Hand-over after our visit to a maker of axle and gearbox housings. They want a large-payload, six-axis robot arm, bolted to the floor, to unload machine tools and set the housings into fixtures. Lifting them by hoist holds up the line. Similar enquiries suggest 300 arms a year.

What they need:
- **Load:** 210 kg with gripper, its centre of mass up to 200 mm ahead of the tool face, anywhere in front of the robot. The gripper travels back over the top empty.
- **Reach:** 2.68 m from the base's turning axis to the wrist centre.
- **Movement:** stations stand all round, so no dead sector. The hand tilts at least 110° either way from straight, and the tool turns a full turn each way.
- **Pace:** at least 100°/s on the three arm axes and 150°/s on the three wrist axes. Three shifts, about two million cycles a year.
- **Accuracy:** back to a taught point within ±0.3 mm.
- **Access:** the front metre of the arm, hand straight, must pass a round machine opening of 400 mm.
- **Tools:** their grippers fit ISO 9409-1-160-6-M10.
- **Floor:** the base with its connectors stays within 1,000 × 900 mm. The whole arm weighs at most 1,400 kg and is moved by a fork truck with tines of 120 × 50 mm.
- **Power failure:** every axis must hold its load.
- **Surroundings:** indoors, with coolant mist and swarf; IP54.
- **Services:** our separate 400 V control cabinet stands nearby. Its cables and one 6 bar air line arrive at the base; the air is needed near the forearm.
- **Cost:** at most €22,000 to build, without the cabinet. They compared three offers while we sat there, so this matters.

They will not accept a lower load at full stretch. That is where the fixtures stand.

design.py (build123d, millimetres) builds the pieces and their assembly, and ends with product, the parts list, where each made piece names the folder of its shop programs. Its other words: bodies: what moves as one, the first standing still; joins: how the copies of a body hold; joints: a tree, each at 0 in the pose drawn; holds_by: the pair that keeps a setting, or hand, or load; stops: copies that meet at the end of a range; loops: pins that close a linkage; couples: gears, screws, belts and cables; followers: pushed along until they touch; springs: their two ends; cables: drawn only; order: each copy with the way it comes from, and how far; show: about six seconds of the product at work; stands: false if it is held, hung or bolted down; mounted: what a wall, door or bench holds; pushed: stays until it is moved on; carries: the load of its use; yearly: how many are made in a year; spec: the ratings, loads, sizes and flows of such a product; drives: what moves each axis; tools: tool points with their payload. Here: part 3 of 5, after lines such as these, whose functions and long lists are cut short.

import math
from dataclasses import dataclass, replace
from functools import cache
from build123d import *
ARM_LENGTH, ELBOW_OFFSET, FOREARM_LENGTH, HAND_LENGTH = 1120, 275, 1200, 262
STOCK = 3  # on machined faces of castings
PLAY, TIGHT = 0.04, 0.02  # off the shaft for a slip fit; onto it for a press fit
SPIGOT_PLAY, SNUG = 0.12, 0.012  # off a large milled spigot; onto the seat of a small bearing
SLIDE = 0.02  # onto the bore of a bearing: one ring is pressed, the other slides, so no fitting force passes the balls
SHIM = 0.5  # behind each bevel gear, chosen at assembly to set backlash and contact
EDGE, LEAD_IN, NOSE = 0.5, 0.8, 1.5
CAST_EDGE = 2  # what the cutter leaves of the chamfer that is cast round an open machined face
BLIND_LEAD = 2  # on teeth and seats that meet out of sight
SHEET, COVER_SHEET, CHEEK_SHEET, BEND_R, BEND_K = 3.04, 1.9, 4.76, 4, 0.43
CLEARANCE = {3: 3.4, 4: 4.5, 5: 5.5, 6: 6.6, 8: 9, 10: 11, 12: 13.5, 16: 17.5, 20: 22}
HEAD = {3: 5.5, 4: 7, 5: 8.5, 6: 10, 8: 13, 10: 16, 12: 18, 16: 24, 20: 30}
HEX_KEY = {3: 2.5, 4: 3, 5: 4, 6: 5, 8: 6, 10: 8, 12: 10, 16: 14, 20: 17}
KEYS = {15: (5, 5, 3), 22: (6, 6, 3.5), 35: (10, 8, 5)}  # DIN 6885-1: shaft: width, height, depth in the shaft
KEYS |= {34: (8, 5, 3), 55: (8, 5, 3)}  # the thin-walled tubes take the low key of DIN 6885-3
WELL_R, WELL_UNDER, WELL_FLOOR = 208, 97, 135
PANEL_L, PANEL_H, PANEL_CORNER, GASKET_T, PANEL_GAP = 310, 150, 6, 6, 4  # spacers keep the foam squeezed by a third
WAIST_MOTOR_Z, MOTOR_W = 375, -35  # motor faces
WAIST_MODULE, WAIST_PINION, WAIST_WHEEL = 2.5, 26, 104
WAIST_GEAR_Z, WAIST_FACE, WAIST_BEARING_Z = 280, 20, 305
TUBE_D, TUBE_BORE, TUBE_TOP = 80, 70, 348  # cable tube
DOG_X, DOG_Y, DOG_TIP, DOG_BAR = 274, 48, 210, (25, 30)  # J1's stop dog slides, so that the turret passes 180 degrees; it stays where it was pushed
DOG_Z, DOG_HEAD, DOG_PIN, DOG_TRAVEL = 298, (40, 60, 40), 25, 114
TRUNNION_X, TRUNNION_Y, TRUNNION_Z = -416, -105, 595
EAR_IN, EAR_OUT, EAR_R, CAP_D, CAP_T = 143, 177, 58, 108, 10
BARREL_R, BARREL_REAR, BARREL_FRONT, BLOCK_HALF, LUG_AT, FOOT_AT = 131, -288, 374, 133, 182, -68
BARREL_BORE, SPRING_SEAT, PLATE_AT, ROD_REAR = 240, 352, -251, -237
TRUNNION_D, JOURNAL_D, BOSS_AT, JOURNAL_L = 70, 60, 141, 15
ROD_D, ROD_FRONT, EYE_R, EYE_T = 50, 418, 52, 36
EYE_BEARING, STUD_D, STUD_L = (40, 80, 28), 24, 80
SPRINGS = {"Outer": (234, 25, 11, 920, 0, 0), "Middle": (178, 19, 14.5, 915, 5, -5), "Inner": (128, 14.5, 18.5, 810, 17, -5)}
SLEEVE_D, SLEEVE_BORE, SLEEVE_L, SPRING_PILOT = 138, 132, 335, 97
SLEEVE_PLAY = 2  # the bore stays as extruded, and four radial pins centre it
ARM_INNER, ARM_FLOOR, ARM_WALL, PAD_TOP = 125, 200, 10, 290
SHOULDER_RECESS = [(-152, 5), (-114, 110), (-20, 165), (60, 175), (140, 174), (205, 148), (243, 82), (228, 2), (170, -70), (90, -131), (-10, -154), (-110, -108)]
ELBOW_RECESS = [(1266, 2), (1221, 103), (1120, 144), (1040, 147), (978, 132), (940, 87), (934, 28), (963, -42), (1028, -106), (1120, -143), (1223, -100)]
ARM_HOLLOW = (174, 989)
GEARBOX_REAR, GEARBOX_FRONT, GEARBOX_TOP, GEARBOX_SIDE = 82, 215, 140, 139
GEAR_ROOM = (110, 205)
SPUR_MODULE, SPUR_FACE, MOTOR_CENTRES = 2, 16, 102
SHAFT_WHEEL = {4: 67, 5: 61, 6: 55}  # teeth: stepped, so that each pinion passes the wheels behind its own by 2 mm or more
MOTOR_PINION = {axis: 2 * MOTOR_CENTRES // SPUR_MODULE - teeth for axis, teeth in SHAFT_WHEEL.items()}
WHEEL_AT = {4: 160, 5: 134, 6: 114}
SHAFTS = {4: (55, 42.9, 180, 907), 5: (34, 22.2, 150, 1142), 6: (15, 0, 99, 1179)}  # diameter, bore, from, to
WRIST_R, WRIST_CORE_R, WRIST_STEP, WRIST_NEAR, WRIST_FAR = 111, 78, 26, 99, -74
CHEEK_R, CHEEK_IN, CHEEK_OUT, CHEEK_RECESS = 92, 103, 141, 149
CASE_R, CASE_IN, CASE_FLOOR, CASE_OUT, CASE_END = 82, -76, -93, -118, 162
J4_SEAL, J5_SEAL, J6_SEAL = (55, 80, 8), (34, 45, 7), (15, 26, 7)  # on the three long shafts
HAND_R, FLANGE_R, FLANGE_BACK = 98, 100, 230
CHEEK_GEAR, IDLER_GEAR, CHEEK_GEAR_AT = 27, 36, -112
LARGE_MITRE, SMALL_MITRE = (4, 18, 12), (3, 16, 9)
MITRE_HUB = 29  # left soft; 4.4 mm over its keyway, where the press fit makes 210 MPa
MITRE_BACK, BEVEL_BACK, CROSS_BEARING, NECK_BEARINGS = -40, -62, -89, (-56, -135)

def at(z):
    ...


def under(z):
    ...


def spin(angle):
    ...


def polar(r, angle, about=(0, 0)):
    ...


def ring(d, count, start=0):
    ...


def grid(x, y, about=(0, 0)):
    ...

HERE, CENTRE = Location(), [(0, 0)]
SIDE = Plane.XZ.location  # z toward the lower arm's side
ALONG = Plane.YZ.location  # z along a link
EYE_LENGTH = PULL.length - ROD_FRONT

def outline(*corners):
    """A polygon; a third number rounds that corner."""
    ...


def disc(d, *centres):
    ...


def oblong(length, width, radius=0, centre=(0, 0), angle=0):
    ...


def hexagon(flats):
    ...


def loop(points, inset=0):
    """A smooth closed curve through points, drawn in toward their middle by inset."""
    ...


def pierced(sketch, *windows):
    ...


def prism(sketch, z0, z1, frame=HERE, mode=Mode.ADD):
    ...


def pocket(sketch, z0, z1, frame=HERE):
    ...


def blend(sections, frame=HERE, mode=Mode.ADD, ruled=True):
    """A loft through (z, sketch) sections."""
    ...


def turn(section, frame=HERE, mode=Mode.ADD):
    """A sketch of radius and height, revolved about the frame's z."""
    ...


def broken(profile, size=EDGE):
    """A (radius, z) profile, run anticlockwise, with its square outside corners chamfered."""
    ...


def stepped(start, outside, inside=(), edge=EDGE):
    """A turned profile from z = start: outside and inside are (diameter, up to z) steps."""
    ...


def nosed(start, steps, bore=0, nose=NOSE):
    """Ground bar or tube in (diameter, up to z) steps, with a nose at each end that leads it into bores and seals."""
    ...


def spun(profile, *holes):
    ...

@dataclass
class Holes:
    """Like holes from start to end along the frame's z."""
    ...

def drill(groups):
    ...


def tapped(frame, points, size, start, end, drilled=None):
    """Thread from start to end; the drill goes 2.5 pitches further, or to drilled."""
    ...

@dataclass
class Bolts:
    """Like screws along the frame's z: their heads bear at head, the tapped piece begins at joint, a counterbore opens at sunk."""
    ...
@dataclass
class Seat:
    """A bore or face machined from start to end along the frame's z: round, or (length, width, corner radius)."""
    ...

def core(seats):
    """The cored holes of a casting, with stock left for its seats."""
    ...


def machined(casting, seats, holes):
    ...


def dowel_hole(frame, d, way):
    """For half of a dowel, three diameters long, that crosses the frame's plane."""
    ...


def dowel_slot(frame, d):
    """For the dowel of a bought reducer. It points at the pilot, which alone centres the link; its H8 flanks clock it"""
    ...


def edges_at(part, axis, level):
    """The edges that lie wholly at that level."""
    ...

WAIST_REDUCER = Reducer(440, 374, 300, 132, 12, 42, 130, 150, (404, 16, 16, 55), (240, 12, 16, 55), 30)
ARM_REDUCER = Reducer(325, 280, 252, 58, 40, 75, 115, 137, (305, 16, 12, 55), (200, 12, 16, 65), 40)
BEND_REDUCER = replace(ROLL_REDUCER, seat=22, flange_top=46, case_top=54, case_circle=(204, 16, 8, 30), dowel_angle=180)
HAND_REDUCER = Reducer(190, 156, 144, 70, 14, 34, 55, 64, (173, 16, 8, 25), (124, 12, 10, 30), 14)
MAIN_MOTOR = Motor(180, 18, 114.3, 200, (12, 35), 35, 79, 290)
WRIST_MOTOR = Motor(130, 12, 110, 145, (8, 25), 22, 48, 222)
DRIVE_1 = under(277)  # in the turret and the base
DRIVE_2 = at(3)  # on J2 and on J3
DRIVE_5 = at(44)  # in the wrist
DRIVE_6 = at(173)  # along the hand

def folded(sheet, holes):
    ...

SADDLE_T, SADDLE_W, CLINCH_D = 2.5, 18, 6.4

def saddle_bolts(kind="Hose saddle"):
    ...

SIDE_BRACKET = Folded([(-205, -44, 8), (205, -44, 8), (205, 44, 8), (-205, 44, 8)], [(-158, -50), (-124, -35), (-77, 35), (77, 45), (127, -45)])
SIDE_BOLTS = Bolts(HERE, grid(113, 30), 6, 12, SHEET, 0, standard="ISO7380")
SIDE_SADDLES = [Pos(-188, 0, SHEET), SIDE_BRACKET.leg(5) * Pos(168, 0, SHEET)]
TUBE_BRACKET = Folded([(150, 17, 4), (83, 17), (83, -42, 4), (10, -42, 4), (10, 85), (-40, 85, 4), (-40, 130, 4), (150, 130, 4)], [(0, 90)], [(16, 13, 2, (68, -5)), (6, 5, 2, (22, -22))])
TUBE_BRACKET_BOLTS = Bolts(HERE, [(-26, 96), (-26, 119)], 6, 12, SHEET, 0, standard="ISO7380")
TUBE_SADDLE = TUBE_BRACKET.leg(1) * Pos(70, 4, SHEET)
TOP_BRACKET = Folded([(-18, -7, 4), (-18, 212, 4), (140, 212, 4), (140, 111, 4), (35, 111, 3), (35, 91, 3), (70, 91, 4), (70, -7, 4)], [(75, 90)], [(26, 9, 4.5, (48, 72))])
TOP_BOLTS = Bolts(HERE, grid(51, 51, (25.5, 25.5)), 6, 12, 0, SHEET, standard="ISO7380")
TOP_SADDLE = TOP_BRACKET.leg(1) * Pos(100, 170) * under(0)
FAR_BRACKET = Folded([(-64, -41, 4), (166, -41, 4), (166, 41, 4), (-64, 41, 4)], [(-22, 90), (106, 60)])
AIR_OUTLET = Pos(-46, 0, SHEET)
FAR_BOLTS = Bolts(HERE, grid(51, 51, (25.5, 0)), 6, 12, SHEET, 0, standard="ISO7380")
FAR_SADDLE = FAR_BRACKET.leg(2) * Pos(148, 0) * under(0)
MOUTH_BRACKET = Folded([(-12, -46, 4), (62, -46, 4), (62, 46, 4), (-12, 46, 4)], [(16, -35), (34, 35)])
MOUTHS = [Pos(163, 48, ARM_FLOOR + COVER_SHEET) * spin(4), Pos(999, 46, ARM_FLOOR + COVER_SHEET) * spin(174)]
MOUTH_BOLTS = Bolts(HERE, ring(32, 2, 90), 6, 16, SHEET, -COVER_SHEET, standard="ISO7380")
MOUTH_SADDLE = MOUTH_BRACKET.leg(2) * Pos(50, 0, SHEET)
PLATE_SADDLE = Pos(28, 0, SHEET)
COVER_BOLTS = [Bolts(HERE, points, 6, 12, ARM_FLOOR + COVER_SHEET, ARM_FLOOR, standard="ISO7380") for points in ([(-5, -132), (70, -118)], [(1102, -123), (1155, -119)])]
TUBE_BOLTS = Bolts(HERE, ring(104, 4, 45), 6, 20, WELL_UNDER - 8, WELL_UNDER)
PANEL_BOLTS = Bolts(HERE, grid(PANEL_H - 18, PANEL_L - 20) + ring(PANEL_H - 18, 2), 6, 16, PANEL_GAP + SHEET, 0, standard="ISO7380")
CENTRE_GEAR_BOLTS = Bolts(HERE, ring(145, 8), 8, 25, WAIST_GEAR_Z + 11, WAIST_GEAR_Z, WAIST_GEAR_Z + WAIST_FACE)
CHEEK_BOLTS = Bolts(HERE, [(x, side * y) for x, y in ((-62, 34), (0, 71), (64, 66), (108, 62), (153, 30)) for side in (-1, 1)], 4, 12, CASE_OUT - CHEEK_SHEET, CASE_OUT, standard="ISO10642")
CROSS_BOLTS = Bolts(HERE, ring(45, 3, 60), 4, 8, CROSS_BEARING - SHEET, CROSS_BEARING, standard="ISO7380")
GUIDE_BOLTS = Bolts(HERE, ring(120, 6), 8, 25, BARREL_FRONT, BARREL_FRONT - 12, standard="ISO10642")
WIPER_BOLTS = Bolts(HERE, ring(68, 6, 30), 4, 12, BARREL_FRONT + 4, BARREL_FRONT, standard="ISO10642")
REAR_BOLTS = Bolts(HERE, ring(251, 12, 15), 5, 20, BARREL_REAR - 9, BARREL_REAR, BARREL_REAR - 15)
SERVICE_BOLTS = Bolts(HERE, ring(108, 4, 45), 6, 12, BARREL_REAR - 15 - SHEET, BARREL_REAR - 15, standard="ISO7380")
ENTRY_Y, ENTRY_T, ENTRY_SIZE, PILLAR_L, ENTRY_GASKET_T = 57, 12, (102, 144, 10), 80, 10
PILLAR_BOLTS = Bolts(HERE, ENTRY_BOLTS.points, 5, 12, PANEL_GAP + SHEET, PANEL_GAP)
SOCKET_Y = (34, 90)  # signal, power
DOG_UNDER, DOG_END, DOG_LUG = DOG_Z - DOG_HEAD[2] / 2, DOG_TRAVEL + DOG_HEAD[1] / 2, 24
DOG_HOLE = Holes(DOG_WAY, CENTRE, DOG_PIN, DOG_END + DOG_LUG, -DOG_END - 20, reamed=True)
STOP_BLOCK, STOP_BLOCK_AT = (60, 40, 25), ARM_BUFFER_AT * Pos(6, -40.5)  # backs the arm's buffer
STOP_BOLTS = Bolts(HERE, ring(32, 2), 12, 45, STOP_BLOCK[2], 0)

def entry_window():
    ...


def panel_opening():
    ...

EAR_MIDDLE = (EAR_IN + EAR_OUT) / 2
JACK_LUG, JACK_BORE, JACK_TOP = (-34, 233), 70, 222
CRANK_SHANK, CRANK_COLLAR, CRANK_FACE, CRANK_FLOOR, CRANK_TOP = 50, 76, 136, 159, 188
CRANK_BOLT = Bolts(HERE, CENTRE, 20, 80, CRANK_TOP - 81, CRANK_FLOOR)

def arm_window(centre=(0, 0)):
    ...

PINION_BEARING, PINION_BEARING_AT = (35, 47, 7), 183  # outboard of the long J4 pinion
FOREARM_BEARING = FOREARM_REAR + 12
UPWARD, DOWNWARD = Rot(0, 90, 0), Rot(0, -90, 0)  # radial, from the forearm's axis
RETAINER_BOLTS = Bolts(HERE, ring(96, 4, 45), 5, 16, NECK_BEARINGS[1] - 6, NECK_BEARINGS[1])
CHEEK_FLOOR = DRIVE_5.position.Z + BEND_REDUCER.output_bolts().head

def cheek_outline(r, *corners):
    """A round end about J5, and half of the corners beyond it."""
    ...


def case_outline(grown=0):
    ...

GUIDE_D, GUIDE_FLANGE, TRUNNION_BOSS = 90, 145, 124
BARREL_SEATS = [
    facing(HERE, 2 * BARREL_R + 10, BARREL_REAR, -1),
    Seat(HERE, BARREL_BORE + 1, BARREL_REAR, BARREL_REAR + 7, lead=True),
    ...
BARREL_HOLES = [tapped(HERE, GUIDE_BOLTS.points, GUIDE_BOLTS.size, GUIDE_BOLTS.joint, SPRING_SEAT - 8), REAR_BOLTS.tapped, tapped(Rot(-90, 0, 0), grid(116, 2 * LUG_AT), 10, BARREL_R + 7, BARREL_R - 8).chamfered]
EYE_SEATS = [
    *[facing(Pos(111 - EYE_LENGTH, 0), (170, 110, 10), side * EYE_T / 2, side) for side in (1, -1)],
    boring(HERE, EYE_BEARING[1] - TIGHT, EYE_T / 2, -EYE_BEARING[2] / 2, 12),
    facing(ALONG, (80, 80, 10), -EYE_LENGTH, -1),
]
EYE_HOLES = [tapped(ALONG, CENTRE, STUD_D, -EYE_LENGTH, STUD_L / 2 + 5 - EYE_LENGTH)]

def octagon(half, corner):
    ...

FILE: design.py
@cache
def barrel_skin():
    with BuildPart() as part:
        rear, front = BARREL_REAR - STOCK, BARREL_FRONT + STOCK
        prism(octagon(BLOCK_HALF, 30), rear, front)
        chamfer(edges_at(part, Axis.Z, front), STOCK + CAST_EDGE)
        turn(outline((0, rear), (BARREL_R, rear), (BARREL_R, 276), (172, 310), (172, front), (0, front)), spin(-45), Mode.INTERSECT)
        for z, way in ((LUG_AT, 1), (-LUG_AT, 1), (FOOT_AT, -1)):  # lifting lugs, and a foot
            blend([(100, oblong(148, 32, 16)), (BARREL_R + 7, oblong(144, 28, 14))], at(z) * Rot(-90 * way, 0, 0))
            fillet(part.edges(Select.NEW), 5)
        prism(disc(TRUNNION_BOSS), -BOSS_AT - STOCK, BOSS_AT + STOCK, ALONG)
        fillet(part.edges(Select.NEW), 6)
        chamfer(edges_at(part, Axis.X, BOSS_AT + STOCK) + edges_at(part, Axis.X, -BOSS_AT - STOCK), STOCK + CAST_EDGE)
    return part.part


@cache
def barrel_casting():
    bore = BARREL_BORE / 2
    with BuildPart() as part:
        add(barrel_skin())
        # The springs' room, with a step for the inner two
        turn(outline((0, BARREL_REAR - 5), (bore - 1, BARREL_REAR - 5), (bore - 1, BARREL_REAR + 25), (bore + 1, BARREL_REAR + 45), (bore + 1, SPRING_SEAT, 3), (90, SPRING_SEAT), (89.5, SPRING_SEAT - 5), (SPRING_PILOT / 2 - 0.5, SPRING_SEAT - 5), (SPRING_PILOT / 2 - 1, SPRING_SEAT - 17), (37, SPRING_SEAT - 17), (37, BARREL_FRONT), (0, BARREL_FRONT)), spin(-90), Mode.SUBTRACT)
        core(BARREL_SEATS)
        pocket(disc(22), -BOSS_AT, BOSS_AT, ALONG)
    return part.part


def make_balancer_barrel():
    return machined(barrel_casting(), BARREL_SEATS, BARREL_HOLES)


@cache
def eye_casting():
    with BuildPart() as part:
        prism(spin(180) * cheek_outline(EYE_R, (EYE_LENGTH - 12, 27)), -EYE_T / 2 - STOCK, EYE_T / 2 + STOCK)
        blend([(-EYE_LENGTH - STOCK, oblong(56, 52, 16)), (14 - EYE_LENGTH, oblong(60, 52, 10)), (40 - EYE_LENGTH, oblong(56, EYE_T - 2, 4))], ALONG)
        core(EYE_SEATS)
    return part.part


def make_rod_eye():
    return machined(eye_casting(), EYE_SEATS, EYE_HOLES)


# ================================================================ gears and shafts
# The flanks are barrel-finished after hardening, not ground, so the backlash takes up what the quench moves
# Growth of 0.1 %, 0.1 of run-out and 0.1 of centre error close 0.26 of the waist pair's 0.35 mm, and 0.22 of the motor pairs' 0.28.
# The wrist's small spur gears have 0.18, and its bevel pairs are shimmed. At the joints that is 0.3 arcmin at J1, 0.2 at J4, 0.6 at J5 and 1.7 at J6.
PRESSURE, BACKLASH, WRIST_BACKLASH = math.radians(20), 0.07, 0.045  # backlash of each gear, in modules


def half_tooth(r, module, teeth, backlash):
    """Half the angle that an involute tooth spans at radius r."""
    base = module * teeth / 2 * math.cos(PRESSURE)
    roll = math.acos(min(base / r, 1))
    return (math.pi / 2 - backlash) / teeth + math.tan(PRESSURE) - PRESSURE - math.tan(roll) + roll


def tip_d(module, teeth):
    return module * (teeth + 2)


@cache
def toothed(module, teeth, backlash):
    """The outline that a hob leaves, with a tooth on +x: involute flanks over rolled root fillets."""
    pitch, corner = module * teeth / 2, 0.3 * module
    deep = 1.25 * module - corner
    aside = module * (math.pi / 4 - backlash / 2) + deep * math.tan(PRESSURE) + corner / math.cos(PRESSURE)
    root = []
    for lean in (0, 25, 45, 60, 70):
        along, reach = deep * math.tan(math.radians(lean)), 1 + corner * math.cos(math.radians(lean)) / deep
        x, y = pitch - deep * reach, -along * reach
        root.append((math.hypot(x, y), math.atan2(y, x) + (aside + along) / pitch))
    radii = [root[-1][0] + (pitch + module - root[-1][0]) * share for share in (0.2, 0.45, 0.7, 1)]
    flank = root + [(r, half_tooth(r, module, teeth, backlash)) for r in radii]
    edges = []
    for k in range(teeth):
        rise, fall, following = ([polar(r, 360 * n / teeth + side * math.degrees(a)) for r, a in flank] for n, side in ((k, -1), (k, 1), (k + 1, -1)))
        edges += [Edge.make_spline([Vector(p) for p in rise]), Edge.make_line(rise[-1], fall[-1]), Edge.make_spline([Vector(p) for p in fall[::-1]]), Edge.make_line(fall[0], following[0])]
    return Face(Wire(edges))


def keyway_top(shaft):
    _, height, depth = KEYS[shaft]
    return shaft / 2 + height - depth + 0.3


def keyway(shaft, z0, z1, angle=0):
    pocket(oblong(keyway_top(shaft), KEYS[shaft][0], centre=(keyway_top(shaft) / 2, 0)), z0, z1, spin(angle))


def key_frame(shaft, z, angle=0):
    """The floor of a keyseat, at that angle from the shaft's +x side."""
    return spin(angle) * Pos(shaft / 2 - KEYS[shaft][2], 0, z) * UPWARD


def key_outline(shaft, length, play=0):
    width = KEYS[shaft][0] - play
    return oblong(length - 4 * play, width, width / 2)


@dataclass
class Turned:
    """A turned piece: its profile, and what is cut into it afterwards."""

    profile: list
    holes: list = ()
    grooves: list = ()  # for circlips and set screws: diameter, from, to
    keyseats: list = ()  # shaft, middle, length, angle
    keyed: int = 0  # the bore that has a keyway
    keyways: tuple = (0,)  # angles
    spur: tuple = ()  # module, teeth, from, to
    backlash: float = BACKLASH
    chamfered: bool = False  # its teeth keep the blank's chamfers
    mitre: tuple = ()  # module, teeth, face


def mitre_point(mitre, height, across=0, inner=False):
    """On the back cone of a mitre gear whose apex is the origin, height above the pitch cone; or on its front cone."""
    module, teeth, face = mitre
    r = module * teeth / 2
    return Vector(r + height / math.sqrt(2), across, height / math.sqrt(2) - r) * (1 - inner * face / (r * math.sqrt(2)))


def mitre_head(mitre, largest=math.inf):
    """The toothed end of a mitre gear's blank, from its back round to its front face."""
    module = mitre[0]
    back, heel, toe, front = (mitre_point(mitre, height * module, inner=inner) for height, inner in ((-2.4, False), (1, False), (1, True), (-1.8, True)))
    tip = [heel] if heel.X <= largest else [heel + (p - heel) * ((largest - heel.X) / (p.X - heel.X)) for p in (back, toe)]
    return [(round(p.X, 3), round(p.Z, 3)) for p in (back, *tip, toe, front)]

def mitre_gap(mitre):
    """One side of a tooth gap on the back cone as (height, across): a round root, then Tredgold's involute."""
    module, teeth = mitre[0], mitre[1] * math.sqrt(2)
    pitch = module * teeth / 2
    flank = [(r * math.cos(a) - pitch, r * math.sin(a)) for h in (-0.7, -0.35, 0, 0.4, 0.8, 1.2) for r in [pitch + h * module] for a in [math.pi / teeth - half_tooth(r, module, teeth, WRIST_BACKLASH)]]
    round_r = 0.52 * module
    return [(-1.3 * module + round_r * (1 - math.cos(a)), round_r * math.sin(a)) for a in map(math.radians, (0, 25, 50, 75))] + flank


def mitre_gap_line(mitre):
    side = mitre_gap(mitre)
    return Edge.make_spline([mitre_point(mitre, h, -a) for h, a in side[:0:-1]] + [mitre_point(mitre, h, a) for h, a in side])


def mitre_gaps(mitre):
    line = mitre_gap_line(mitre)
    section = Wire([line, Edge.make_line(line @ 1, line @ 0)])
    gap = Solid.make_loft([section.transform_geometry(Matrix([[s, 0, 0, 0], [0, s, 0, 0], [0, 0, s, 0]])) for s in (0.68, 1.06)], ruled=True)
    return [gap.moved(spin((k + 0.5) * 360 / mitre[1])) for k in range(mitre[1])]


def turned(piece):
    low, high = (pick(z for _, z in piece.profile) for pick in (min, max))
    with BuildPart() as part:
        rim = tip_d(*piece.spur[:2]) / 2 - 2.4 * piece.spur[0] if piece.spur else math.inf
        turn(outline(*piece.profile))
        for d, z0, z1 in piece.grooves:
            turn(outline((d / 2, z0), (d, z0), (d, z1), (d / 2, z1)), mode=Mode.SUBTRACT)
        for shaft, z, length, angle in piece.keyseats:
            pocket(key_outline(shaft, length), 0, 10, key_frame(shaft, z, angle))
        for angle in piece.keyways if piece.keyed else ():
            keyway(piece.keyed, low, high, angle)
        drill(piece.holes)
        if piece.spur:
            prism(disc(2 * rim), low, high, mode=Mode.INTERSECT)
            prism(Face(toothed(*piece.spur[:2], piece.backlash).outer_wire(), [Wire.make_circle(rim - 1)]), *piece.spur[2:])
        if piece.chamfered:
            r = tip_d(*piece.spur[:2]) / 2
            for z, way in zip(piece.spur[2:], (1, -1)):
                turn(outline((r - BLIND_LEAD - 1, z - way), (r + 1, z - way), (r + 1, z + way * (BLIND_LEAD + 1))), mode=Mode.SUBTRACT)
        if piece.mitre:
            add(mitre_gaps(piece.mitre), mode=Mode.SUBTRACT)
    return part.part


def mesh(teeth, turned_by, mate, toward):
    """How a mating spur gear, lying toward that angle, is turned to fall into the first one's gaps."""
    return toward + 180 + (180 - (turned_by - toward) * teeth) / mate


def led_in(profile, spur):
    """A gear's blank, with the ends of its teeth chamfered to slide into mesh."""
    r, (start, end) = tip_d(*spur[:2]) / 2, spur[2:]
    k = [p[0] > r - BLIND_LEAD for p in profile].index(True)
    return [*profile[:k], (r - BLIND_LEAD, start), (r, start + BLIND_LEAD), (r, end - BLIND_LEAD), (r - BLIND_LEAD, end), *profile[k + 4 :]]


def motor_pinion(axis):
    end = WHEEL_AT[axis] + SPUR_FACE + 2 - GEARBOX_REAR
    spur = (SPUR_MODULE, MOTOR_PINION[axis], end - SPUR_FACE - 4, end)
    steps = [(36, spur[2]), (tip_d(*spur[:2]), end)]
    if axis == 4:
        seat = PINION_BEARING_AT - GEARBOX_REAR
        steps += [(39, seat), (PINION_BEARING[0] + SNUG, seat + PINION_BEARING[2])]
    return Turned(led_in(stepped(WRIST_MOTOR.shoulder, steps, [(WRIST_MOTOR.shaft, steps[-1][1])]), spur), keyed=WRIST_MOTOR.shaft, spur=spur, chamfered=True)


def shaft_wheel(axis, start, behind, before, seats):
    spur = (SPUR_MODULE, SHAFT_WHEEL[axis], WHEEL_AT[axis], WHEEL_AT[axis] + SPUR_FACE)
    shaft = SHAFTS[axis][0]
    return Turned(stepped(start, [*behind, (tip_d(*spur[:2]), spur[3]), *before], [*seats, (shaft, before[-1][1])]), keyed=shaft, spur=spur)


def long_shaft(axis, pressed_end, seat, oversize, *keys, holes=()):
    """Tight over seat at one end, and a sliding fit elsewhere."""
    d, bore, start, end = SHAFTS[axis]
    steps = [(d + oversize, start + seat), (d - PLAY, end)] if pressed_end < 0 else [(d - PLAY, end - seat), (d + oversize, end)]
    return Turned(nosed(start, steps, bore), holes, keyseats=[(d, *key, 0) for key in keys])


def shaft_ends(axis):
    """z points into the shaft."""
    return [at(SHAFTS[axis][2]), under(SHAFTS[axis][3])]


WAIST_TEETH = WAIST_MOTOR_Z - WAIST_GEAR_Z + 2
CENTRE_GEAR = Turned(
    stepped(WAIST_GEAR_Z - 6, [(100 - PLAY, WAIST_GEAR_Z), (tip_d(WAIST_MODULE, WAIST_WHEEL), WAIST_GEAR_Z + WAIST_FACE), (108, WAIST_BEARING_Z), (100 + TIGHT, WAIST_BEARING_Z + 13)], [(TUBE_D + 6, WAIST_BEARING_Z + 13)]),
    [CENTRE_GEAR_BOLTS.clear],
    spur=(WAIST_MODULE, WAIST_WHEEL, WAIST_GEAR_Z, WAIST_GEAR_Z + WAIST_FACE),
)
WAIST_MOTOR_PINION = Turned(
    stepped(MAIN_MOTOR.shoulder, [(52, WAIST_TEETH - WAIST_FACE - 4), (tip_d(WAIST_MODULE, WAIST_PINION), WAIST_TEETH)], [(MAIN_MOTOR.shaft, MAIN_MOTOR.shaft_end + 2), (46, WAIST_TEETH)]),
    keyed=MAIN_MOTOR.shaft,
    spur=(WAIST_MODULE, WAIST_PINION, WAIST_TEETH - WAIST_FACE - 4, WAIST_TEETH),
)
END_WASHER = Turned(stepped(0, [(44, 4)], [(9, 4)]))
PINIONS = {axis: motor_pinion(axis) for axis in SHAFTS}
WHEELS = {  # each runs in a bearing on the hub of the one behind it
    6: shaft_wheel(6, SHAFTS[6][2], [(25 + SNUG, GEAR_ROOM[0] - BLIND_LEAD), (29, WHEEL_AT[6])], [(38, WHEEL_AT[5]), (30 + SNUG, WHEEL_AT[5] + 13)], []),
    5: shaft_wheel(5, WHEEL_AT[5], [], [(76, WHEEL_AT[4] - 2), (58, WHEEL_AT[4]), (50 + TIGHT, WHEEL_AT[4] + 16)], [(55 + SLIDE, WHEEL_AT[5] + 13), (48, WHEEL_AT[5] + 15)]),
    4: shaft_wheel(4, WHEEL_AT[4], [], [(100, 190), (86, FOREARM_BEARING - 20), (75 + TIGHT, FOREARM_BEARING)], [(80 + SLIDE, WHEEL_AT[4] + 16), (72, WHEEL_AT[4] + 19)]),
}
# Ahead of 81:1, J6's train carries 12 N m, and 30 at peak: 90 MPa on the twin keys of a cross gear, and 2.5 kN at most on a 6202 (C0 3.75 kN)
MITRE_KEY, SPUR_KEY, TWIN = (-31, 16), (-100.5, 20), (0, 180)
# Both ends of each tube have a ground H8 seat for a lip seal, with a lead-in and a shoulder
TUBE_SEALS = {4: J5_SEAL, 5: J6_SEAL}
SEAL_SEATS = {axis: [Seat(end, outside, 0, width + LEAD_IN, lead=True) for end in shaft_ends(axis)] for axis, (_, outside, width) in TUBE_SEALS.items()}
# Two bearings steady the J6 shaft, which then whirls at 9,000 rpm. Each passes a drilled relief in the J5 tube, and is pressed to the end of a reamed seat
STEADY, STEADY_DEPTH = (15, 24, 5), 270
STEADY_HOLES = [holes for end in shaft_ends(5) for holes in (Holes(end, CENTRE, STEADY[1] + 0.5, 0, STEADY_DEPTH - STEADY[2] - 2), Holes(end, CENTRE, STEADY[1] - SNUG, 0, STEADY_DEPTH, reamed=True))]
# Induction-hardened to 55 HRC and ground where lips and steady bearings run; the keyseats stay tough
HARD_TRACKS = {4: (245, 852), 5: (179, 1065), 6: (147, 1146)}
LONG_SHAFTS = {
    4: long_shaft(4, -1, 70, 2 * TIGHT, (210, 40), (878, 40)),
    5: long_shaft(5, 1, 85, TIGHT, (166, 20), (1105, 40), holes=STEADY_HOLES),
    6: long_shaft(6, 1, 32, SNUG, (126, 36), (FOREARM_LENGTH + MITRE_KEY[0], MITRE_KEY[1])),
}
LARGE_HEAD, SMALL_HEAD = mitre_head(LARGE_MITRE, 37.5), mitre_head(SMALL_MITRE)


def mitre_gear(mitre, head, bore, hub, back, seats=()):
    r = (bore - SNUG) / 2  # pressed on over its key, and its thrust keeps it there
    inside = [*seats, (r, seats[-1][1] if seats else head[-1][1])]
    return Turned(broken([(r, back), (hub / 2, back), *hub_steps(hub, head), *head, *inside]), keyed=bore, mitre=mitre)


def hub_steps(hub, head):
    shoulder = NECK_BEARINGS[0] + SHIM if hub > 48 else head[0][1]
    return [(hub / 2, shoulder)] + [(head[0][0], shoulder)] * (hub > 48)


MITRE = mitre_gear(SMALL_MITRE, SMALL_HEAD, 15, MITRE_HUB, MITRE_BACK + SHIM)
BEVEL_WHEEL = mitre_gear(LARGE_MITRE, LARGE_HEAD, 22, 44, BEVEL_BACK + SHIM)
BEVEL_PINION = replace(mitre_gear(LARGE_MITRE, LARGE_HEAD, SHAFTS[5][0], 50 + TIGHT, NECK_BEARINGS[1] - 8, [((42 - TIGHT) / 2, z) for z in (LARGE_HEAD[-1][1], MITRE_BACK - 13)]), grooves=[(47, NECK_BEARINGS[1] - 2.15, NECK_BEARINGS[1])])
NECK_SPACER = Turned(stepped(NECK_BEARINGS[1] + 16, [(58, NECK_BEARINGS[0] - 16)], [(50.2, NECK_BEARINGS[0] - 16)]))
CROSS_SHAFT = Turned(
    stepped(CHEEK_GEAR_AT - 4, [(15 - TIGHT, CROSS_BEARING), (15 + SNUG, CROSS_BEARING + 11), (20, MITRE_BACK - 11), (15 + SNUG, -21)]),
    grooves=[(14.3, CHEEK_GEAR_AT - 1.1, CHEEK_GEAR_AT)],
    keyseats=[(15, *MITRE_KEY, 0), *[(15, *SPUR_KEY, angle) for angle in TWIN]],
)
CHEEK_TEETH = (CHEEK_GEAR_AT, CHEEK_GEAR_AT + SPUR_FACE)
CROSS_GEAR = Turned(stepped(CHEEK_GEAR_AT, [(tip_d(SPUR_MODULE, CHEEK_GEAR), CHEEK_TEETH[1]), (28, CROSS_BEARING)], [(15, CROSS_BEARING)]), keyed=15, keyways=TWIN, spur=(SPUR_MODULE, CHEEK_GEAR, *CHEEK_TEETH), backlash=WRIST_BACKLASH)
IDLER_BEARING = CHEEK_GEAR_AT + 3
IDLER_WHEEL = Turned(stepped(CHEEK_GEAR_AT, [(tip_d(SPUR_MODULE, IDLER_GEAR), CHEEK_TEETH[1])], [(30, IDLER_BEARING), (35 - TIGHT, CHEEK_TEETH[1])]), spur=(SPUR_MODULE, IDLER_GEAR, *CHEEK_TEETH), backlash=WRIST_BACKLASH)
IDLER_PIN = Turned(stepped(IDLER_BEARING - 4, [(15 - SNUG, IDLER_BEARING + 11), (21, CASE_FLOOR + 2), (15 + 2 * TIGHT, CASE_IN - 0.5)]), grooves=[(14.3, IDLER_BEARING - 1.1, IDLER_BEARING)])


def make_centre_gear():
    return turned(CENTRE_GEAR)


def make_waist_pinion():
    return turned(WAIST_MOTOR_PINION)


def make_end_washer():
    return turned(END_WASHER)


def make_j4_pinion():
    return turned(PINIONS[4])


def make_j4_wheel():
    return turned(WHEELS[4])


def make_j4_shaft():
    return machined(turned(LONG_SHAFTS[4]), SEAL_SEATS[4], [])


def make_j5_pinion():
    return turned(PINIONS[5])


def make_j5_wheel():
    return turned(WHEELS[5])


def make_j5_shaft():
    return machined(turned(LONG_SHAFTS[5]), SEAL_SEATS[5], [])


def make_j6_pinion():
    return turned(PINIONS[6])


def make_j6_wheel():
    return turned(WHEELS[6])


def make_j6_shaft():
    return turned(LONG_SHAFTS[6])


def make_mitre_gear():
    return turned(MITRE)


def make_bevel_wheel():
    return turned(BEVEL_WHEEL)


def make_bevel_pinion():
    return turned(BEVEL_PINION)


def make_neck_spacer():
    return turned(NECK_SPACER)


def make_cross_shaft():
    return turned(CROSS_SHAFT)


def make_cross_gear():
    return turned(CROSS_GEAR)


def make_idler_gear():
    return turned(IDLER_WHEEL)


def make_idler_pin():
    return turned(IDLER_PIN)


# ================================================================ other turned pieces
OUTPUT_6 = DRIVE_6.position.Z + HAND_REDUCER.output
FLANGE_BOLTS = HAND_REDUCER.output_bolts(HAND_LENGTH - DRIVE_6.position.Z).within(DRIVE_6)
FLANGE_OUTLET = tapped(HERE, CENTRE, 12, HAND_LENGTH - 10, OUTPUT_6 - 4)  # for J6's grease
TOOL_FLANGE = Turned(  # ISO 9409-1-160-6-M10
    broken([(0, OUTPUT_6), (HAND_REDUCER.carrier / 2, OUTPUT_6), (HAND_REDUCER.carrier / 2, FLANGE_BACK), (FLANGE_R, FLANGE_BACK), (FLANGE_R, HAND_LENGTH), (50, HAND_LENGTH), (50, HAND_LENGTH - 10), (0, HAND_LENGTH - 10)], 1),
    [tapped(HERE, ring(160, 6, 30), 10, HAND_LENGTH, HAND_LENGTH - 18, FLANGE_BACK - 1).chamfered, Holes(HERE, [(80, 0)], 10, HAND_LENGTH, HAND_LENGTH - 12, reamed=True).chamfered, FLANGE_BOLTS.clear.chamfered, FLANGE_OUTLET],
)
FLANGE_SLOT = dowel_slot(DRIVE_6 * HAND_REDUCER.dowel, 6)
RING_FOOT, RING_R = DRIVE_5.position.Z + BEND_REDUCER.flange_top, BEND_REDUCER.flange / 2
RING_LOCKS = [tapped(at(RING_FOOT + 3.5) * spin(angle) * ALONG, CENTRE, 4, RING_R, BEND_REDUCER.pilot / 2 - 2) for angle in (45, 135)]
WRIST_RING = Turned(  # covers the screws of the J5 reducer
    broken([((BEND_REDUCER.pilot + SPIGOT_PLAY) / 2, RING_FOOT), (RING_R, RING_FOOT), (RING_R, WRIST_NEAR - 3), (RING_R - 1.5, WRIST_NEAR - 1), (RING_R - 5, WRIST_NEAR), ((BEND_REDUCER.pilot + SPIGOT_PLAY) / 2, WRIST_NEAR)]),
    RING_LOCKS,
)
CHEEK_CAP = Turned(stepped(CHEEK_FLOOR, [(CHEEK_RECESS - SPIGOT_PLAY, CHEEK_OUT - 3)], [(CHEEK_RECESS - 7, CHEEK_OUT - 6), (0, CHEEK_OUT - 3)]))
JACK_PLUG = Turned(stepped(JACK_TOP - 12, [(JACK_BORE + 0.09, JACK_TOP - 1)]))
CABLE_TUBE = Turned(stepped(TUBE_BOLTS.head, [(120, WELL_UNDER), (TUBE_D - PLAY, TUBE_TOP)], [(TUBE_BORE, TUBE_TOP)]), [TUBE_BOLTS.clear])
TRUNNION_GROOVE = (TRUNNION_D - 4, EAR_MIDDLE - 4.5, EAR_MIDDLE + 4.5)
TRUNNION_PIN = Turned(stepped(BOSS_AT - JOURNAL_L + 1, [(JOURNAL_D - 0.08, BOSS_AT + 0.3), (TRUNNION_D - PLAY, EAR_OUT + 1), (CAP_D, EAR_OUT + 1 + CAP_T)]), grooves=[TRUNNION_GROOVE])
EYE_AT = -TRUNNION_Y - EYE_BEARING[2] / 2
CRANK_SHOULDER, CRANK_FILLET = EYE_AT + EYE_BEARING[2], 1
CRANK_PIN = Turned(
    stepped(
        EYE_AT - 4.5,
        [(EYE_BEARING[0] - TIGHT, CRANK_SHOULDER), (49, ARM_INNER - 1), (CRANK_COLLAR, CRANK_FACE), (CRANK_SHANK + 0.06, CRANK_FLOOR - 1)],
        [(HEAD[CRANK_BOLT.size] + 1, CRANK_BOLT.head), (CLEARANCE[CRANK_BOLT.size], CRANK_FLOOR - 1)],
    ),
    grooves=[(37.5, EYE_AT - 1.85, EYE_AT)],
)
GUIDE_REAR, BUSH_L, PLATE_BACK, THRUST_AT = 160, 40, PLATE_AT - 12, ROD_REAR + 8
WIPER_D, WIPER_AT = 58, BARREL_FRONT - 5
ROD_GUIDE = Turned(
    stepped(GUIDE_REAR, [(70, BARREL_FRONT - 25), (GUIDE_D - PLAY, BARREL_FRONT - 12), (GUIDE_FLANGE, BARREL_FRONT)], [(ROD_D + 5, GUIDE_REAR + BUSH_L), (ROD_D + 2, WIPER_AT - BUSH_L), (ROD_D + 5, WIPER_AT), (WIPER_D, BARREL_FRONT)]),
    [GUIDE_BOLTS.clear, WIPER_BOLTS.tapped],
)
WIPER_RING = Turned(stepped(BARREL_FRONT, [(82, WIPER_BOLTS.head)], [(ROD_D + 0.5, WIPER_BOLTS.head)]), [WIPER_BOLTS.clear])
MIDDLE_SEAT, INNER_SEAT = (PLATE_AT + SPRINGS[which][4] for which in ("Middle", "Inner"))
SLEEVE_PIN, SLEEVE_PINS = (4, 12), [at(MIDDLE_SEAT + 7) * spin(angle) * UPWARD for angle in range(0, 360, 90)]  # captive under the middle spring's end coil
PULL_PLATE = Turned(
    stepped(PLATE_BACK, [(232, PLATE_AT), (182, MIDDLE_SEAT), (SLEEVE_BORE - SLEEVE_PLAY, INNER_SEAT), (SPRING_PILOT, PLATE_AT + 68)], [(80, THRUST_AT + 5), (ROD_D + 0.2, PLATE_AT + 68)]),
    [Holes(place, CENTRE, SLEEVE_PIN[0], SLEEVE_BORE / 2, SLEEVE_D / 2 - SLEEVE_PIN[1] - 1.5, reamed=True) for place in SLEEVE_PINS],
)
SPRING_SLEEVE = Turned(
    grid((SLEEVE_D - SLEEVE_BORE) / 2, SLEEVE_L, ((SLEEVE_D + SLEEVE_BORE) / 4, MIDDLE_SEAT + SLEEVE_L / 2)),
    [Holes(place, CENTRE, SLEEVE_PIN[0], SLEEVE_D / 2, SLEEVE_BORE / 2 - 1) for place in SLEEVE_PINS],
)
LOCK_BOLT = Bolts(HERE, CENTRE, 20, 60, ROD_REAR - 22, ROD_REAR)
LOCK_BLOCK = Turned(stepped(LOCK_BOLT.head, [(78, THRUST_AT)], [(22, ROD_REAR), (ROD_D, THRUST_AT)]))
ROD_NOSE = 3  # finds the bush inside the barrel
ROD = Turned(nosed(ROD_REAR, [(ROD_D - 0.1, ROD_FRONT)], nose=ROD_NOSE), [LOCK_BOLT.tapped, tapped(HERE, CENTRE, STUD_D, ROD_FRONT, ROD_FRONT - STUD_L / 2 - 5)])  # before its chrome
ROD_FLATS = [Seat(at(ROD_FRONT - 2) * SIDE, (60, 32, 10), side * ROD_D / 2, side * 23) for side in (1, -1)]  # for the spanner that preloads the stud to 120 kN
REAR_COVER = Turned(stepped(REAR_BOLTS.sunk, [(2 * BARREL_R + 2, BARREL_REAR), (BARREL_BORE + 0.9, BARREL_REAR + 6)], [(84, BARREL_REAR + 6)]), [SERVICE_BOLTS.tapped, REAR_BOLTS.clear.chamfered])
NECK_SEAL = NECK_BEARINGS[1] - 17
NECK_RETAINER = Turned(stepped(NECK_SEAL - 2, [(80, RETAINER_BOLTS.head), (114 - 2 * PLAY, NECK_BEARINGS[1])], [(38, NECK_SEAL), (J5_SEAL[1], NECK_SEAL + J5_SEAL[2]), (72, NECK_BEARINGS[1])]), [RETAINER_BOLTS.clear])
DOG_BORE = Holes(SIDE, CENTRE, DOG_PIN, DOG_HEAD[1] / 2, -DOG_HEAD[1] / 2 - 2, reamed=True)
DOG_CUT = DOG_UNDER - DOG_TIP + 20
DOG_NECK = ALONG * Pos(0, -(DOG_HEAD[2] + DOG_CUT) / 2)
DOG_SEATS = [  # they leave the bar under the head, with round roots
    *[Seat(DOG_NECK, (DOG_HEAD[1] + 30, DOG_CUT, 10), side * DOG_HEAD[0] / 2, side * DOG_BAR[0] / 2) for side in (1, -1)],
    *[Seat(DOG_NECK * Pos(flank * (DOG_BAR[1] / 2 + 15), 0), (30, DOG_CUT, 10), side * DOG_HEAD[0] / 2, -side * EDGE) for side, flank in grid(2, 2)],
]
DOG_GUIDE = Turned(  # pressed into the near lug, and drawn out by its thread
    nosed(DOG_HOLE.end + 2, [(DOG_PIN - 2 * PLAY, DOG_END), (DOG_PIN + 2 * TIGHT, DOG_HOLE.start)]),
    [tapped(HERE, CENTRE, 10, DOG_HOLE.start, DOG_HOLE.start - 12)],
)


def make_tool_flange():
    return machined(turned(TOOL_FLANGE), [FLANGE_SLOT], [])


def make_cheek_cap():
    return turned(CHEEK_CAP)


def make_jack_plug():
    return turned(JACK_PLUG)


def make_cable_tube():
    return turned(CABLE_TUBE)


def make_trunnion_pin():
    return turned(TRUNNION_PIN)


def make_crank_pin():
    with BuildPart() as part:
        add(turned(CRANK_PIN))
        fillet(min(edges_at(part, Axis.Z, CRANK_SHOULDER), key=lambda edge: edge.length), CRANK_FILLET)
    return part.part


def make_rod_guide():
    return turned(ROD_GUIDE)


def make_wiper_ring():
    return turned(WIPER_RING)


def make_pull_plate():
    return turned(PULL_PLATE)


def make_lock_block():
    return turned(LOCK_BLOCK)


def make_balancer_rod():
    return machined(turned(ROD), ROD_FLATS, [])


def make_rear_cover():
    return turned(REAR_COVER)


def make_neck_retainer():
    return turned(NECK_RETAINER)


def make_stop_dog():
    with BuildPart() as bar:
        prism(oblong(*DOG_HEAD[:2]), DOG_TIP - DOG_Z, DOG_HEAD[2] / 2)
    return machined(bar.part, DOG_SEATS, [DOG_BORE])


def make_dog_pin():
    return turned(DOG_GUIDE)


def make_spring_sleeve():
    return turned(SPRING_SLEEVE)


def make_wrist_ring():
    return turned(WRIST_RING)


def make_stop_block():
    with BuildPart() as part:
        prism(oblong(*STOP_BLOCK[:2]), 0, STOP_BLOCK[2])
        drill([STOP_BOLTS.clear])
    return part.part


def spring_ends(which):
    return PLATE_AT + SPRINGS[which][4], SPRING_SEAT + SPRINGS[which][5]


def sleeve(bore, outside, length):
    return spun([(bore / 2, 0), (outside / 2, 0), (outside / 2, length), (bore / 2, length)])


def spring(which):
    (outside, wire, *_), (rear, front) = SPRINGS[which], spring_ends(which)
    return sleeve(outside - 2 * wire, outside, front - rear)


def make_outer_spring():
    return spring("Outer")


def make_middle_spring():
    return spring("Middle")


def make_inner_spring():
    return spring("Inner")


# ================================================================ brackets, covers and the connector panel
def saddle_holes(place, kind="Hose saddle"):
    """For two self-clinching nuts."""
    return Holes(place, saddle_bolts(kind).points, CLINCH_D, 0, -SHEET)


SIDE_BRACKET_HOLES = [SIDE_BOLTS.clear.within(SIDE_BRACKET.leg(3)), *map(saddle_holes, SIDE_SADDLES)]
TUBE_BRACKET_HOLES = [TUBE_BRACKET_BOLTS.clear, saddle_holes(TUBE_SADDLE, "Harness saddle")]
TOP_BRACKET_HOLES = [TOP_BOLTS.clear, saddle_holes(TOP_SADDLE)]
FAR_BRACKET_HOLES = [FAR_BOLTS.clear.within(FAR_BRACKET.leg(1)), Holes(AIR_OUTLET, CENTRE, 13.5, 0, -SHEET), saddle_holes(FAR_SADDLE)]
MOUTH_BRACKET_HOLES = [MOUTH_BOLTS.clear, saddle_holes(MOUTH_SADDLE)]


@dataclass
class Plate:
    """A flat piece, from z = under to under + t."""

    shape: object  # gives its sketch
    under: float
    t: float
    holes: list = ()


def plate(piece):
    with BuildPart() as part:
        prism(piece.shape(), piece.under, piece.under + piece.t)
        drill(piece.holes)
    return part.part


PANEL_FACE, SPACER_D = PANEL_BOLTS.head, 10
SOCKETS = [Pos(0, y, PANEL_FACE) for y in SOCKET_Y]  # size 16B bulkhead housings
SOCKET_BOLTS = Bolts(HERE, grid(103, 32), 4, 8, 4, 0)
AIR_UNION, NIPPLE_L = Pos(-34, -100, PANEL_FACE), 55
EARTH_STUD = Pos(30, -118) * under(PANEL_FACE)
BOARD_L, BOARD_W, BOARD_T, STANDOFF_L = 90, 48, 1.6, 12
BOARD_AT = Pos(0, -62) * under(PANEL_FACE - STANDOFF_L)
BOARD_BOLTS = Bolts(HERE, grid(BOARD_L - 9, BOARD_W - 9), 3, 8, BOARD_T, 0)
BOARD_PLUGS = [(-24, 0), (26, 0)]  # from the battery; to the six encoders
# The battery holder sits outside the panel: its cells are changed under its own lid, with the cabinet on and every plug in place
BATTERY_AT, BATTERY_BOX, BATTERY_LEADS = Pos(0, -52, PANEL_FACE), (72, 52, 19), (-20, 20)
LID_BOLTS = Bolts(HERE, ring(62, 2), 3, 8, BATTERY_BOX[2] + 2, BATTERY_BOX[2])
BATTERY_BOLTS = Bolts(HERE, ring(84, 2), 3, 8, 2, 0)

SHOULDER_MOUTH = [(ARM_HOLLOW[0] - 1, -200), (300, -200), (300, 200), (141, 200), (141, 124, 6), (ARM_HOLLOW[0] - 1, 76, 6)]
SHOULDER_COVER = Plate(lambda: pierced(loop(SHOULDER_RECESS, 10.5), outline(*SHOULDER_MOUTH)), ARM_FLOOR, COVER_SHEET, [COVER_BOLTS[0].clear, MOUTH_BOLTS.clear.within(MOUTHS[0])])
ELBOW_COVER = Plate(lambda: pierced(loop(ELBOW_RECESS, 10.5), oblong(400, 600, centre=(ARM_HOLLOW[1] - 199, 0))), ARM_FLOOR, COVER_SHEET, [COVER_BOLTS[1].clear, MOUTH_BOLTS.clear.within(MOUTHS[1])])
SADDLE_PLATE = Plate(lambda: oblong(50, 92, 4, (14, 0)), 0, SHEET, [MOUTH_BOLTS.clear, saddle_holes(PLATE_SADDLE)])
CASE_COVER = Plate(case_outline, CHEEK_BOLTS.head, CHEEK_SHEET, [CHEEK_BOLTS.clear])  # bedded on anaerobic flange sealant
CROSS_RETAINER = Plate(lambda: pierced(disc(56), disc(30)), CROSS_BOLTS.head, SHEET, [CROSS_BOLTS.clear])  # takes a mitre gear's thrust
SERVICE_CAP = Plate(lambda: disc(128), SERVICE_BOLTS.head, SHEET, [SERVICE_BOLTS.clear])
PANEL_GASKET = Plate(lambda: pierced(oblong(PANEL_H, PANEL_L, PANEL_CORNER), panel_opening()), 0, GASKET_T, [Holes(HERE, PANEL_BOLTS.points, SPACER_D - 0.4, GASKET_T, 0)])  # closed-cell EPDM; it keeps its spacers captive

ENTRY_GASKET = Plate(lambda: pierced(oblong(*ENTRY_SIZE, (0, ENTRY_Y)), entry_window()), -ENTRY_GASKET_T, ENTRY_GASKET_T)  # self-adhesive, squeezed by 30 %
WINDOW_GROMMET = Plate(lambda: pierced(arm_window(), oblong(108, 60, 30)), ARM_INNER, ARM_WALL)
CONNECTOR_PANEL = Plate(
    lambda: pierced(oblong(PANEL_H, PANEL_L, PANEL_CORNER), disc(13.5, (AIR_UNION.position.X, AIR_UNION.position.Y)), *[oblong(86, 35, 2, (0, s.position.Y)) for s in SOCKETS]),
    PANEL_GAP,
    SHEET,
    [
        PANEL_BOLTS.clear,
        *[SOCKET_BOLTS.tapped.within(socket) for socket in SOCKETS],
        Holes(EARTH_STUD, CENTRE, 6, 0, SHEET),
        BATTERY_BOLTS.tapped.within(BATTERY_AT),
        Holes(BATTERY_AT, [BATTERY_LEADS], 8, 0, -SHEET),
        PILLAR_BOLTS.clear,
        Holes(BOARD_AT, BOARD_BOLTS.points, 4.2, -STANDOFF_L, 0),
    ],
)
BATTERY_BOARD = Plate(lambda: oblong(BOARD_L, BOARD_W), 0, BOARD_T, [replace(BOARD_BOLTS.clear, d=3.2)])


def make_side_bracket():
    return folded(SIDE_BRACKET, SIDE_BRACKET_HOLES)


def make_tube_bracket():
    return folded(TUBE_BRACKET, TUBE_BRACKET_HOLES)


def make_top_bracket():
    return folded(TOP_BRACKET, TOP_BRACKET_HOLES)


def make_far_bracket():
    return folded(FAR_BRACKET, FAR_BRACKET_HOLES)


def make_mouth_bracket():
    return folded(MOUTH_BRACKET, MOUTH_BRACKET_HOLES)


def make_shoulder_cover():
    return plate(SHOULDER_COVER)


def make_elbow_cover():
    return plate(ELBOW_COVER)


def make_saddle_plate():
    return plate(SADDLE_PLATE)


def make_case_cover():
    return plate(CASE_COVER)


def make_cross_retainer():
    return plate(CROSS_RETAINER)


def make_window_grommet():
    return plate(WINDOW_GROMMET)


def make_service_cap():
    return plate(SERVICE_CAP)


def make_panel_gasket():
    return plate(PANEL_GASKET)


def make_entry_gasket():
    return plate(ENTRY_GASKET)


def make_connector_panel():
    return plate(CONNECTOR_PANEL)


def make_battery_board():
    return plate(BATTERY_BOARD)


# ================================================================ bought parts
def make_screw(standard, size, length):
    r = size / 2
    heads = {
        "ISO4762": [(r, 0), (HEAD[size] / 2, 0), (HEAD[size] / 2, 0.9 * size), (0.44 * HEAD[size], size)],
        "ISO7380": [(r, 0), (0.875 * size, 0), (0.875 * size, 0.08 * size), (0.75 * size, 0.3 * size), (0.42 * size + 0.2, 0.55 * size)],
        "ISO10642": [(r, -0.62 * size), (1.12 * size, 0)],
    }
    top, tip = heads[standard][-1][1], min(0.6, 0.12 * size)
    with BuildPart() as part:
        turn(outline((0, -length), (r - tip, -length), (r, tip - length), *heads[standard], (0, top)))
        pocket(hexagon(HEX_KEY[size] if standard == "ISO4762" else {4: 2.5, 6: 4, 8: 5, 10: 6}[size]), top - (0.55 if standard == "ISO4762" else 0.38) * size, top)
    return part.part


def make_set_screw(size, length):
    with BuildPart() as part:
        turn(outline(*stepped(-length, [(size, 0)])))
        pocket(hexagon(size / 2), -4, 0)
    return part.part


def make_pin(d, length):
    return spun(stepped(0, [(d, length)]))


def make_key(shaft, length):
    with BuildPart() as part:
        prism(key_outline(shaft, length, 0.02), 0, KEYS[shaft][1])
    return part.part


def make_o_ring(bore):
    with BuildPart() as part:
        Torus(bore / 2 + 1, 1)
    return part.part


def make_bearing_ring(bore, outside, width, inner):
    middle, ball = (bore + outside) / 4 - 0.04 * inner, (outside - bore) / 16
    corner = 1.1 if inner and (bore, outside, width) == EYE_BEARING else EDGE
    track = [(middle, 0), (middle, width / 2 - ball), (middle + ball, width / 2), (middle, width / 2 + ball), (middle, width)]
    return spun(broken([(bore / 2, 0), *track, (bore / 2, width)] if inner else [(outside / 2, 0), (outside / 2, width), *track[::-1]], corner))


def make_lip_seal(bore, outside, width):
    r, rim, t = bore / 2, outside / 2 + 0.15, min(2, (outside - bore) / 7)
    return spun([(r + t / 2, 0), (rim - EDGE, 0), (rim, EDGE), (rim, width), (rim - t, width), (rim - t, t), (r + 1.5 * t, t), (r + 1.5 * t, width - 1), (r + t / 2, width - 1), (r - 0.2, width - 2.5), (r - 0.2, width - 3.5)])


def make_circlip(groove, outside, thickness):
    with BuildPart() as part:
        prism(pierced(disc(outside), disc(groove), oblong(outside, groove / 8, centre=(outside / 2, 0))), -thickness, 0)
    return part.part


def o_ring_groove(bore, z):
    """In a face at z that looks up, for a cord of 2."""
    turn(oblong(2.6, 3.2, centre=(bore / 2 + 1.1, z)), mode=Mode.SUBTRACT)


def main_bearing(unit, play=0):
    r, z, size = unit.carrier / 2 - 1, (unit.seat + unit.flange_top) / 2, 4 + play
    return outline((r, z - size), (r + size, z), (r, z + size))


def make_reducer_case(unit):
    with BuildPart() as part:
        turn(outline(*stepped(0, [(unit.pilot - PLAY, unit.seat), (unit.flange, unit.flange_top), (unit.pilot, unit.case_top)], [(unit.carrier + 0.06, unit.case_top)])))
        turn(main_bearing(unit, PLAY), mode=Mode.SUBTRACT)
        drill([unit.case_bolts.clear])
    return part.part


def make_reducer_carrier(unit):
    bore = [*{WAIST_REDUCER: [(174, 14)], ARM_REDUCER: []}.get(unit, [(unit.bore, 19.95), (78, 30.05)]), (unit.bore, unit.output)]
    with BuildPart() as part:
        turn(outline(*stepped(1, [(unit.carrier - PLAY, unit.output)], bore)))
        turn(main_bearing(unit))
        o_ring_groove(unit.face_ring, unit.output)
        drill([unit.output_bolts().tapped, dowel_hole(unit.dowel, dowel_size(unit), -1)])
    return part.part


def dowel_size(unit):
    return 10 if unit in (WAIST_REDUCER, ARM_REDUCER) else 6


WAIST_INPUT_HOLES = CENTRE_GEAR_BOLTS.tapped.within(DRIVE_1.inverse())
MOTOR_BEHIND = MOTOR_W - DRIVE_2.position.Z
INPUT_END = MOTOR_BEHIND + MAIN_MOTOR.shaft_end + 86
DRAW_BOLT = Bolts(HERE, CENTRE, 8, 100, INPUT_END + 1, 0)  # on a sealing washer; its key passes the plug's hole in the arm's hub


def make_waist_input():
    return spun(stepped(DRIVE_1.position.Z - WAIST_GEAR_Z, [(170, 13), (WAIST_REDUCER.bore - 0.1, 70)], [(100, 70)]), WAIST_INPUT_HOLES)


def make_arm_input():
    start, floor = MOTOR_BEHIND + MAIN_MOTOR.shoulder, MOTOR_BEHIND + MAIN_MOTOR.shaft_end + 2
    with BuildPart() as part:
        turn(outline(*stepped(start, [(55, 5), (ARM_REDUCER.bore - 0.1, INPUT_END)], [(MAIN_MOTOR.shaft, floor), (9, INPUT_END)])))
        keyway(MAIN_MOTOR.shaft, start, floor)
    return part.part


INPUT_BODY = [(HAND_REDUCER.bore - 0.1, 20), (77.9, 30), (HAND_REDUCER.bore - 0.1, 58)]  # with its bearing in the carrier


def make_hollow_input():
    return turned(Turned(stepped(2, INPUT_BODY, [(SHAFTS[4][0], 58)]), keyed=SHAFTS[4][0]))


STUB_KEYS = {5: (22, 3.5, 25, 0), 6: (15, -16.5, 16, 0)}


def make_stub_input(keyseat, end, shoulder):
    shaft, ways = keyseat[0], Holes(HERE, ring(48, 2, 90), 8, INPUT_BODY[-1][1], 0)
    return turned(Turned(stepped(end, [(shaft + SNUG, shoulder), (shaft + 9, max(shoulder + 2, 2)), *INPUT_BODY]), [ways], keyseats=[keyseat]))


SOCKET_THREADS = (28, 20)


def make_stator(motor):
    side, length = motor.square, motor.length
    notch = motor.circle / math.sqrt(2) - HEAD[motor.screw[0]] - 5
    with BuildSketch() as frame:
        add(octagon(side / 2, side / 14))
        with Locations(*grid(notch + side / 2, notch + side / 2)):
            RectangleRounded(side / 2, side / 2, 10, mode=Mode.SUBTRACT)
        with PolarLocations(side / 2, 4):
            with GridLocations(1, 0.36 * side, 1, 2):
                Rectangle(4, 0.07 * side, mode=Mode.SUBTRACT)
    with BuildPart() as part:
        prism(oblong(side, side, 0.2 * side + (2 if motor is WRIST_MOTOR else -4)), -motor.flange, 0)
        prism(frame.sketch, -0.72 * length, -motor.flange)
        turn(outline((0, -length), (0.33 * side, -length, 8), (0.33 * side, 36 - length), (0.45 * side, 34 - length, 11), (0.45 * side, -0.7 * length), (0, -0.7 * length)))  # brake, encoder
        turn(outline(*stepped(-1, [(motor.spigot - PLAY, 5)])))
        for socket, d in zip(motor.sockets, SOCKET_THREADS):
            prism(oblong(d + 8, d + 8, 4), -16, 0, socket)
            prism(disc(d), 0, 10, socket)
        turn(outline(*stepped(-0.68 * length, [(0.5 * side, -20), (motor.shaft + 10.1, 6)])), mode=Mode.SUBTRACT)
        o_ring_groove(math.ceil(motor.spigot) + 4, 0)
        drill([motor.bolts.clear])
    return part.part


def make_rotor(motor):
    key = motor.shaft_end - motor.shoulder - 10
    with BuildPart() as part:
        turn(outline(*stepped(1 - 0.68 * motor.length, [(0.5 * motor.square - 1, -21), (motor.shaft + 10, motor.shoulder), (motor.shaft - TIGHT, motor.shaft_end)])))
        prism(key_outline(motor.shaft, key, 0.02), 0, KEYS[motor.shaft][1], key_frame(motor.shaft, motor.shaft_end - 4 - key / 2))
        drill([motor.end_hole])
    return part.part


def make_motor_plug(d):
    """An angled, keyed plug with its coupling nut; the cable leaves toward +x."""
    with BuildPart() as part:
        turn(outline(*stepped(0, [(d + 5, 12), (d, d + 4)], [(d, 10), (0, d + 4)])))
        prism(disc(d - 9, (0, d / 2 + 8)), 0, d, ALONG)
    return part.part
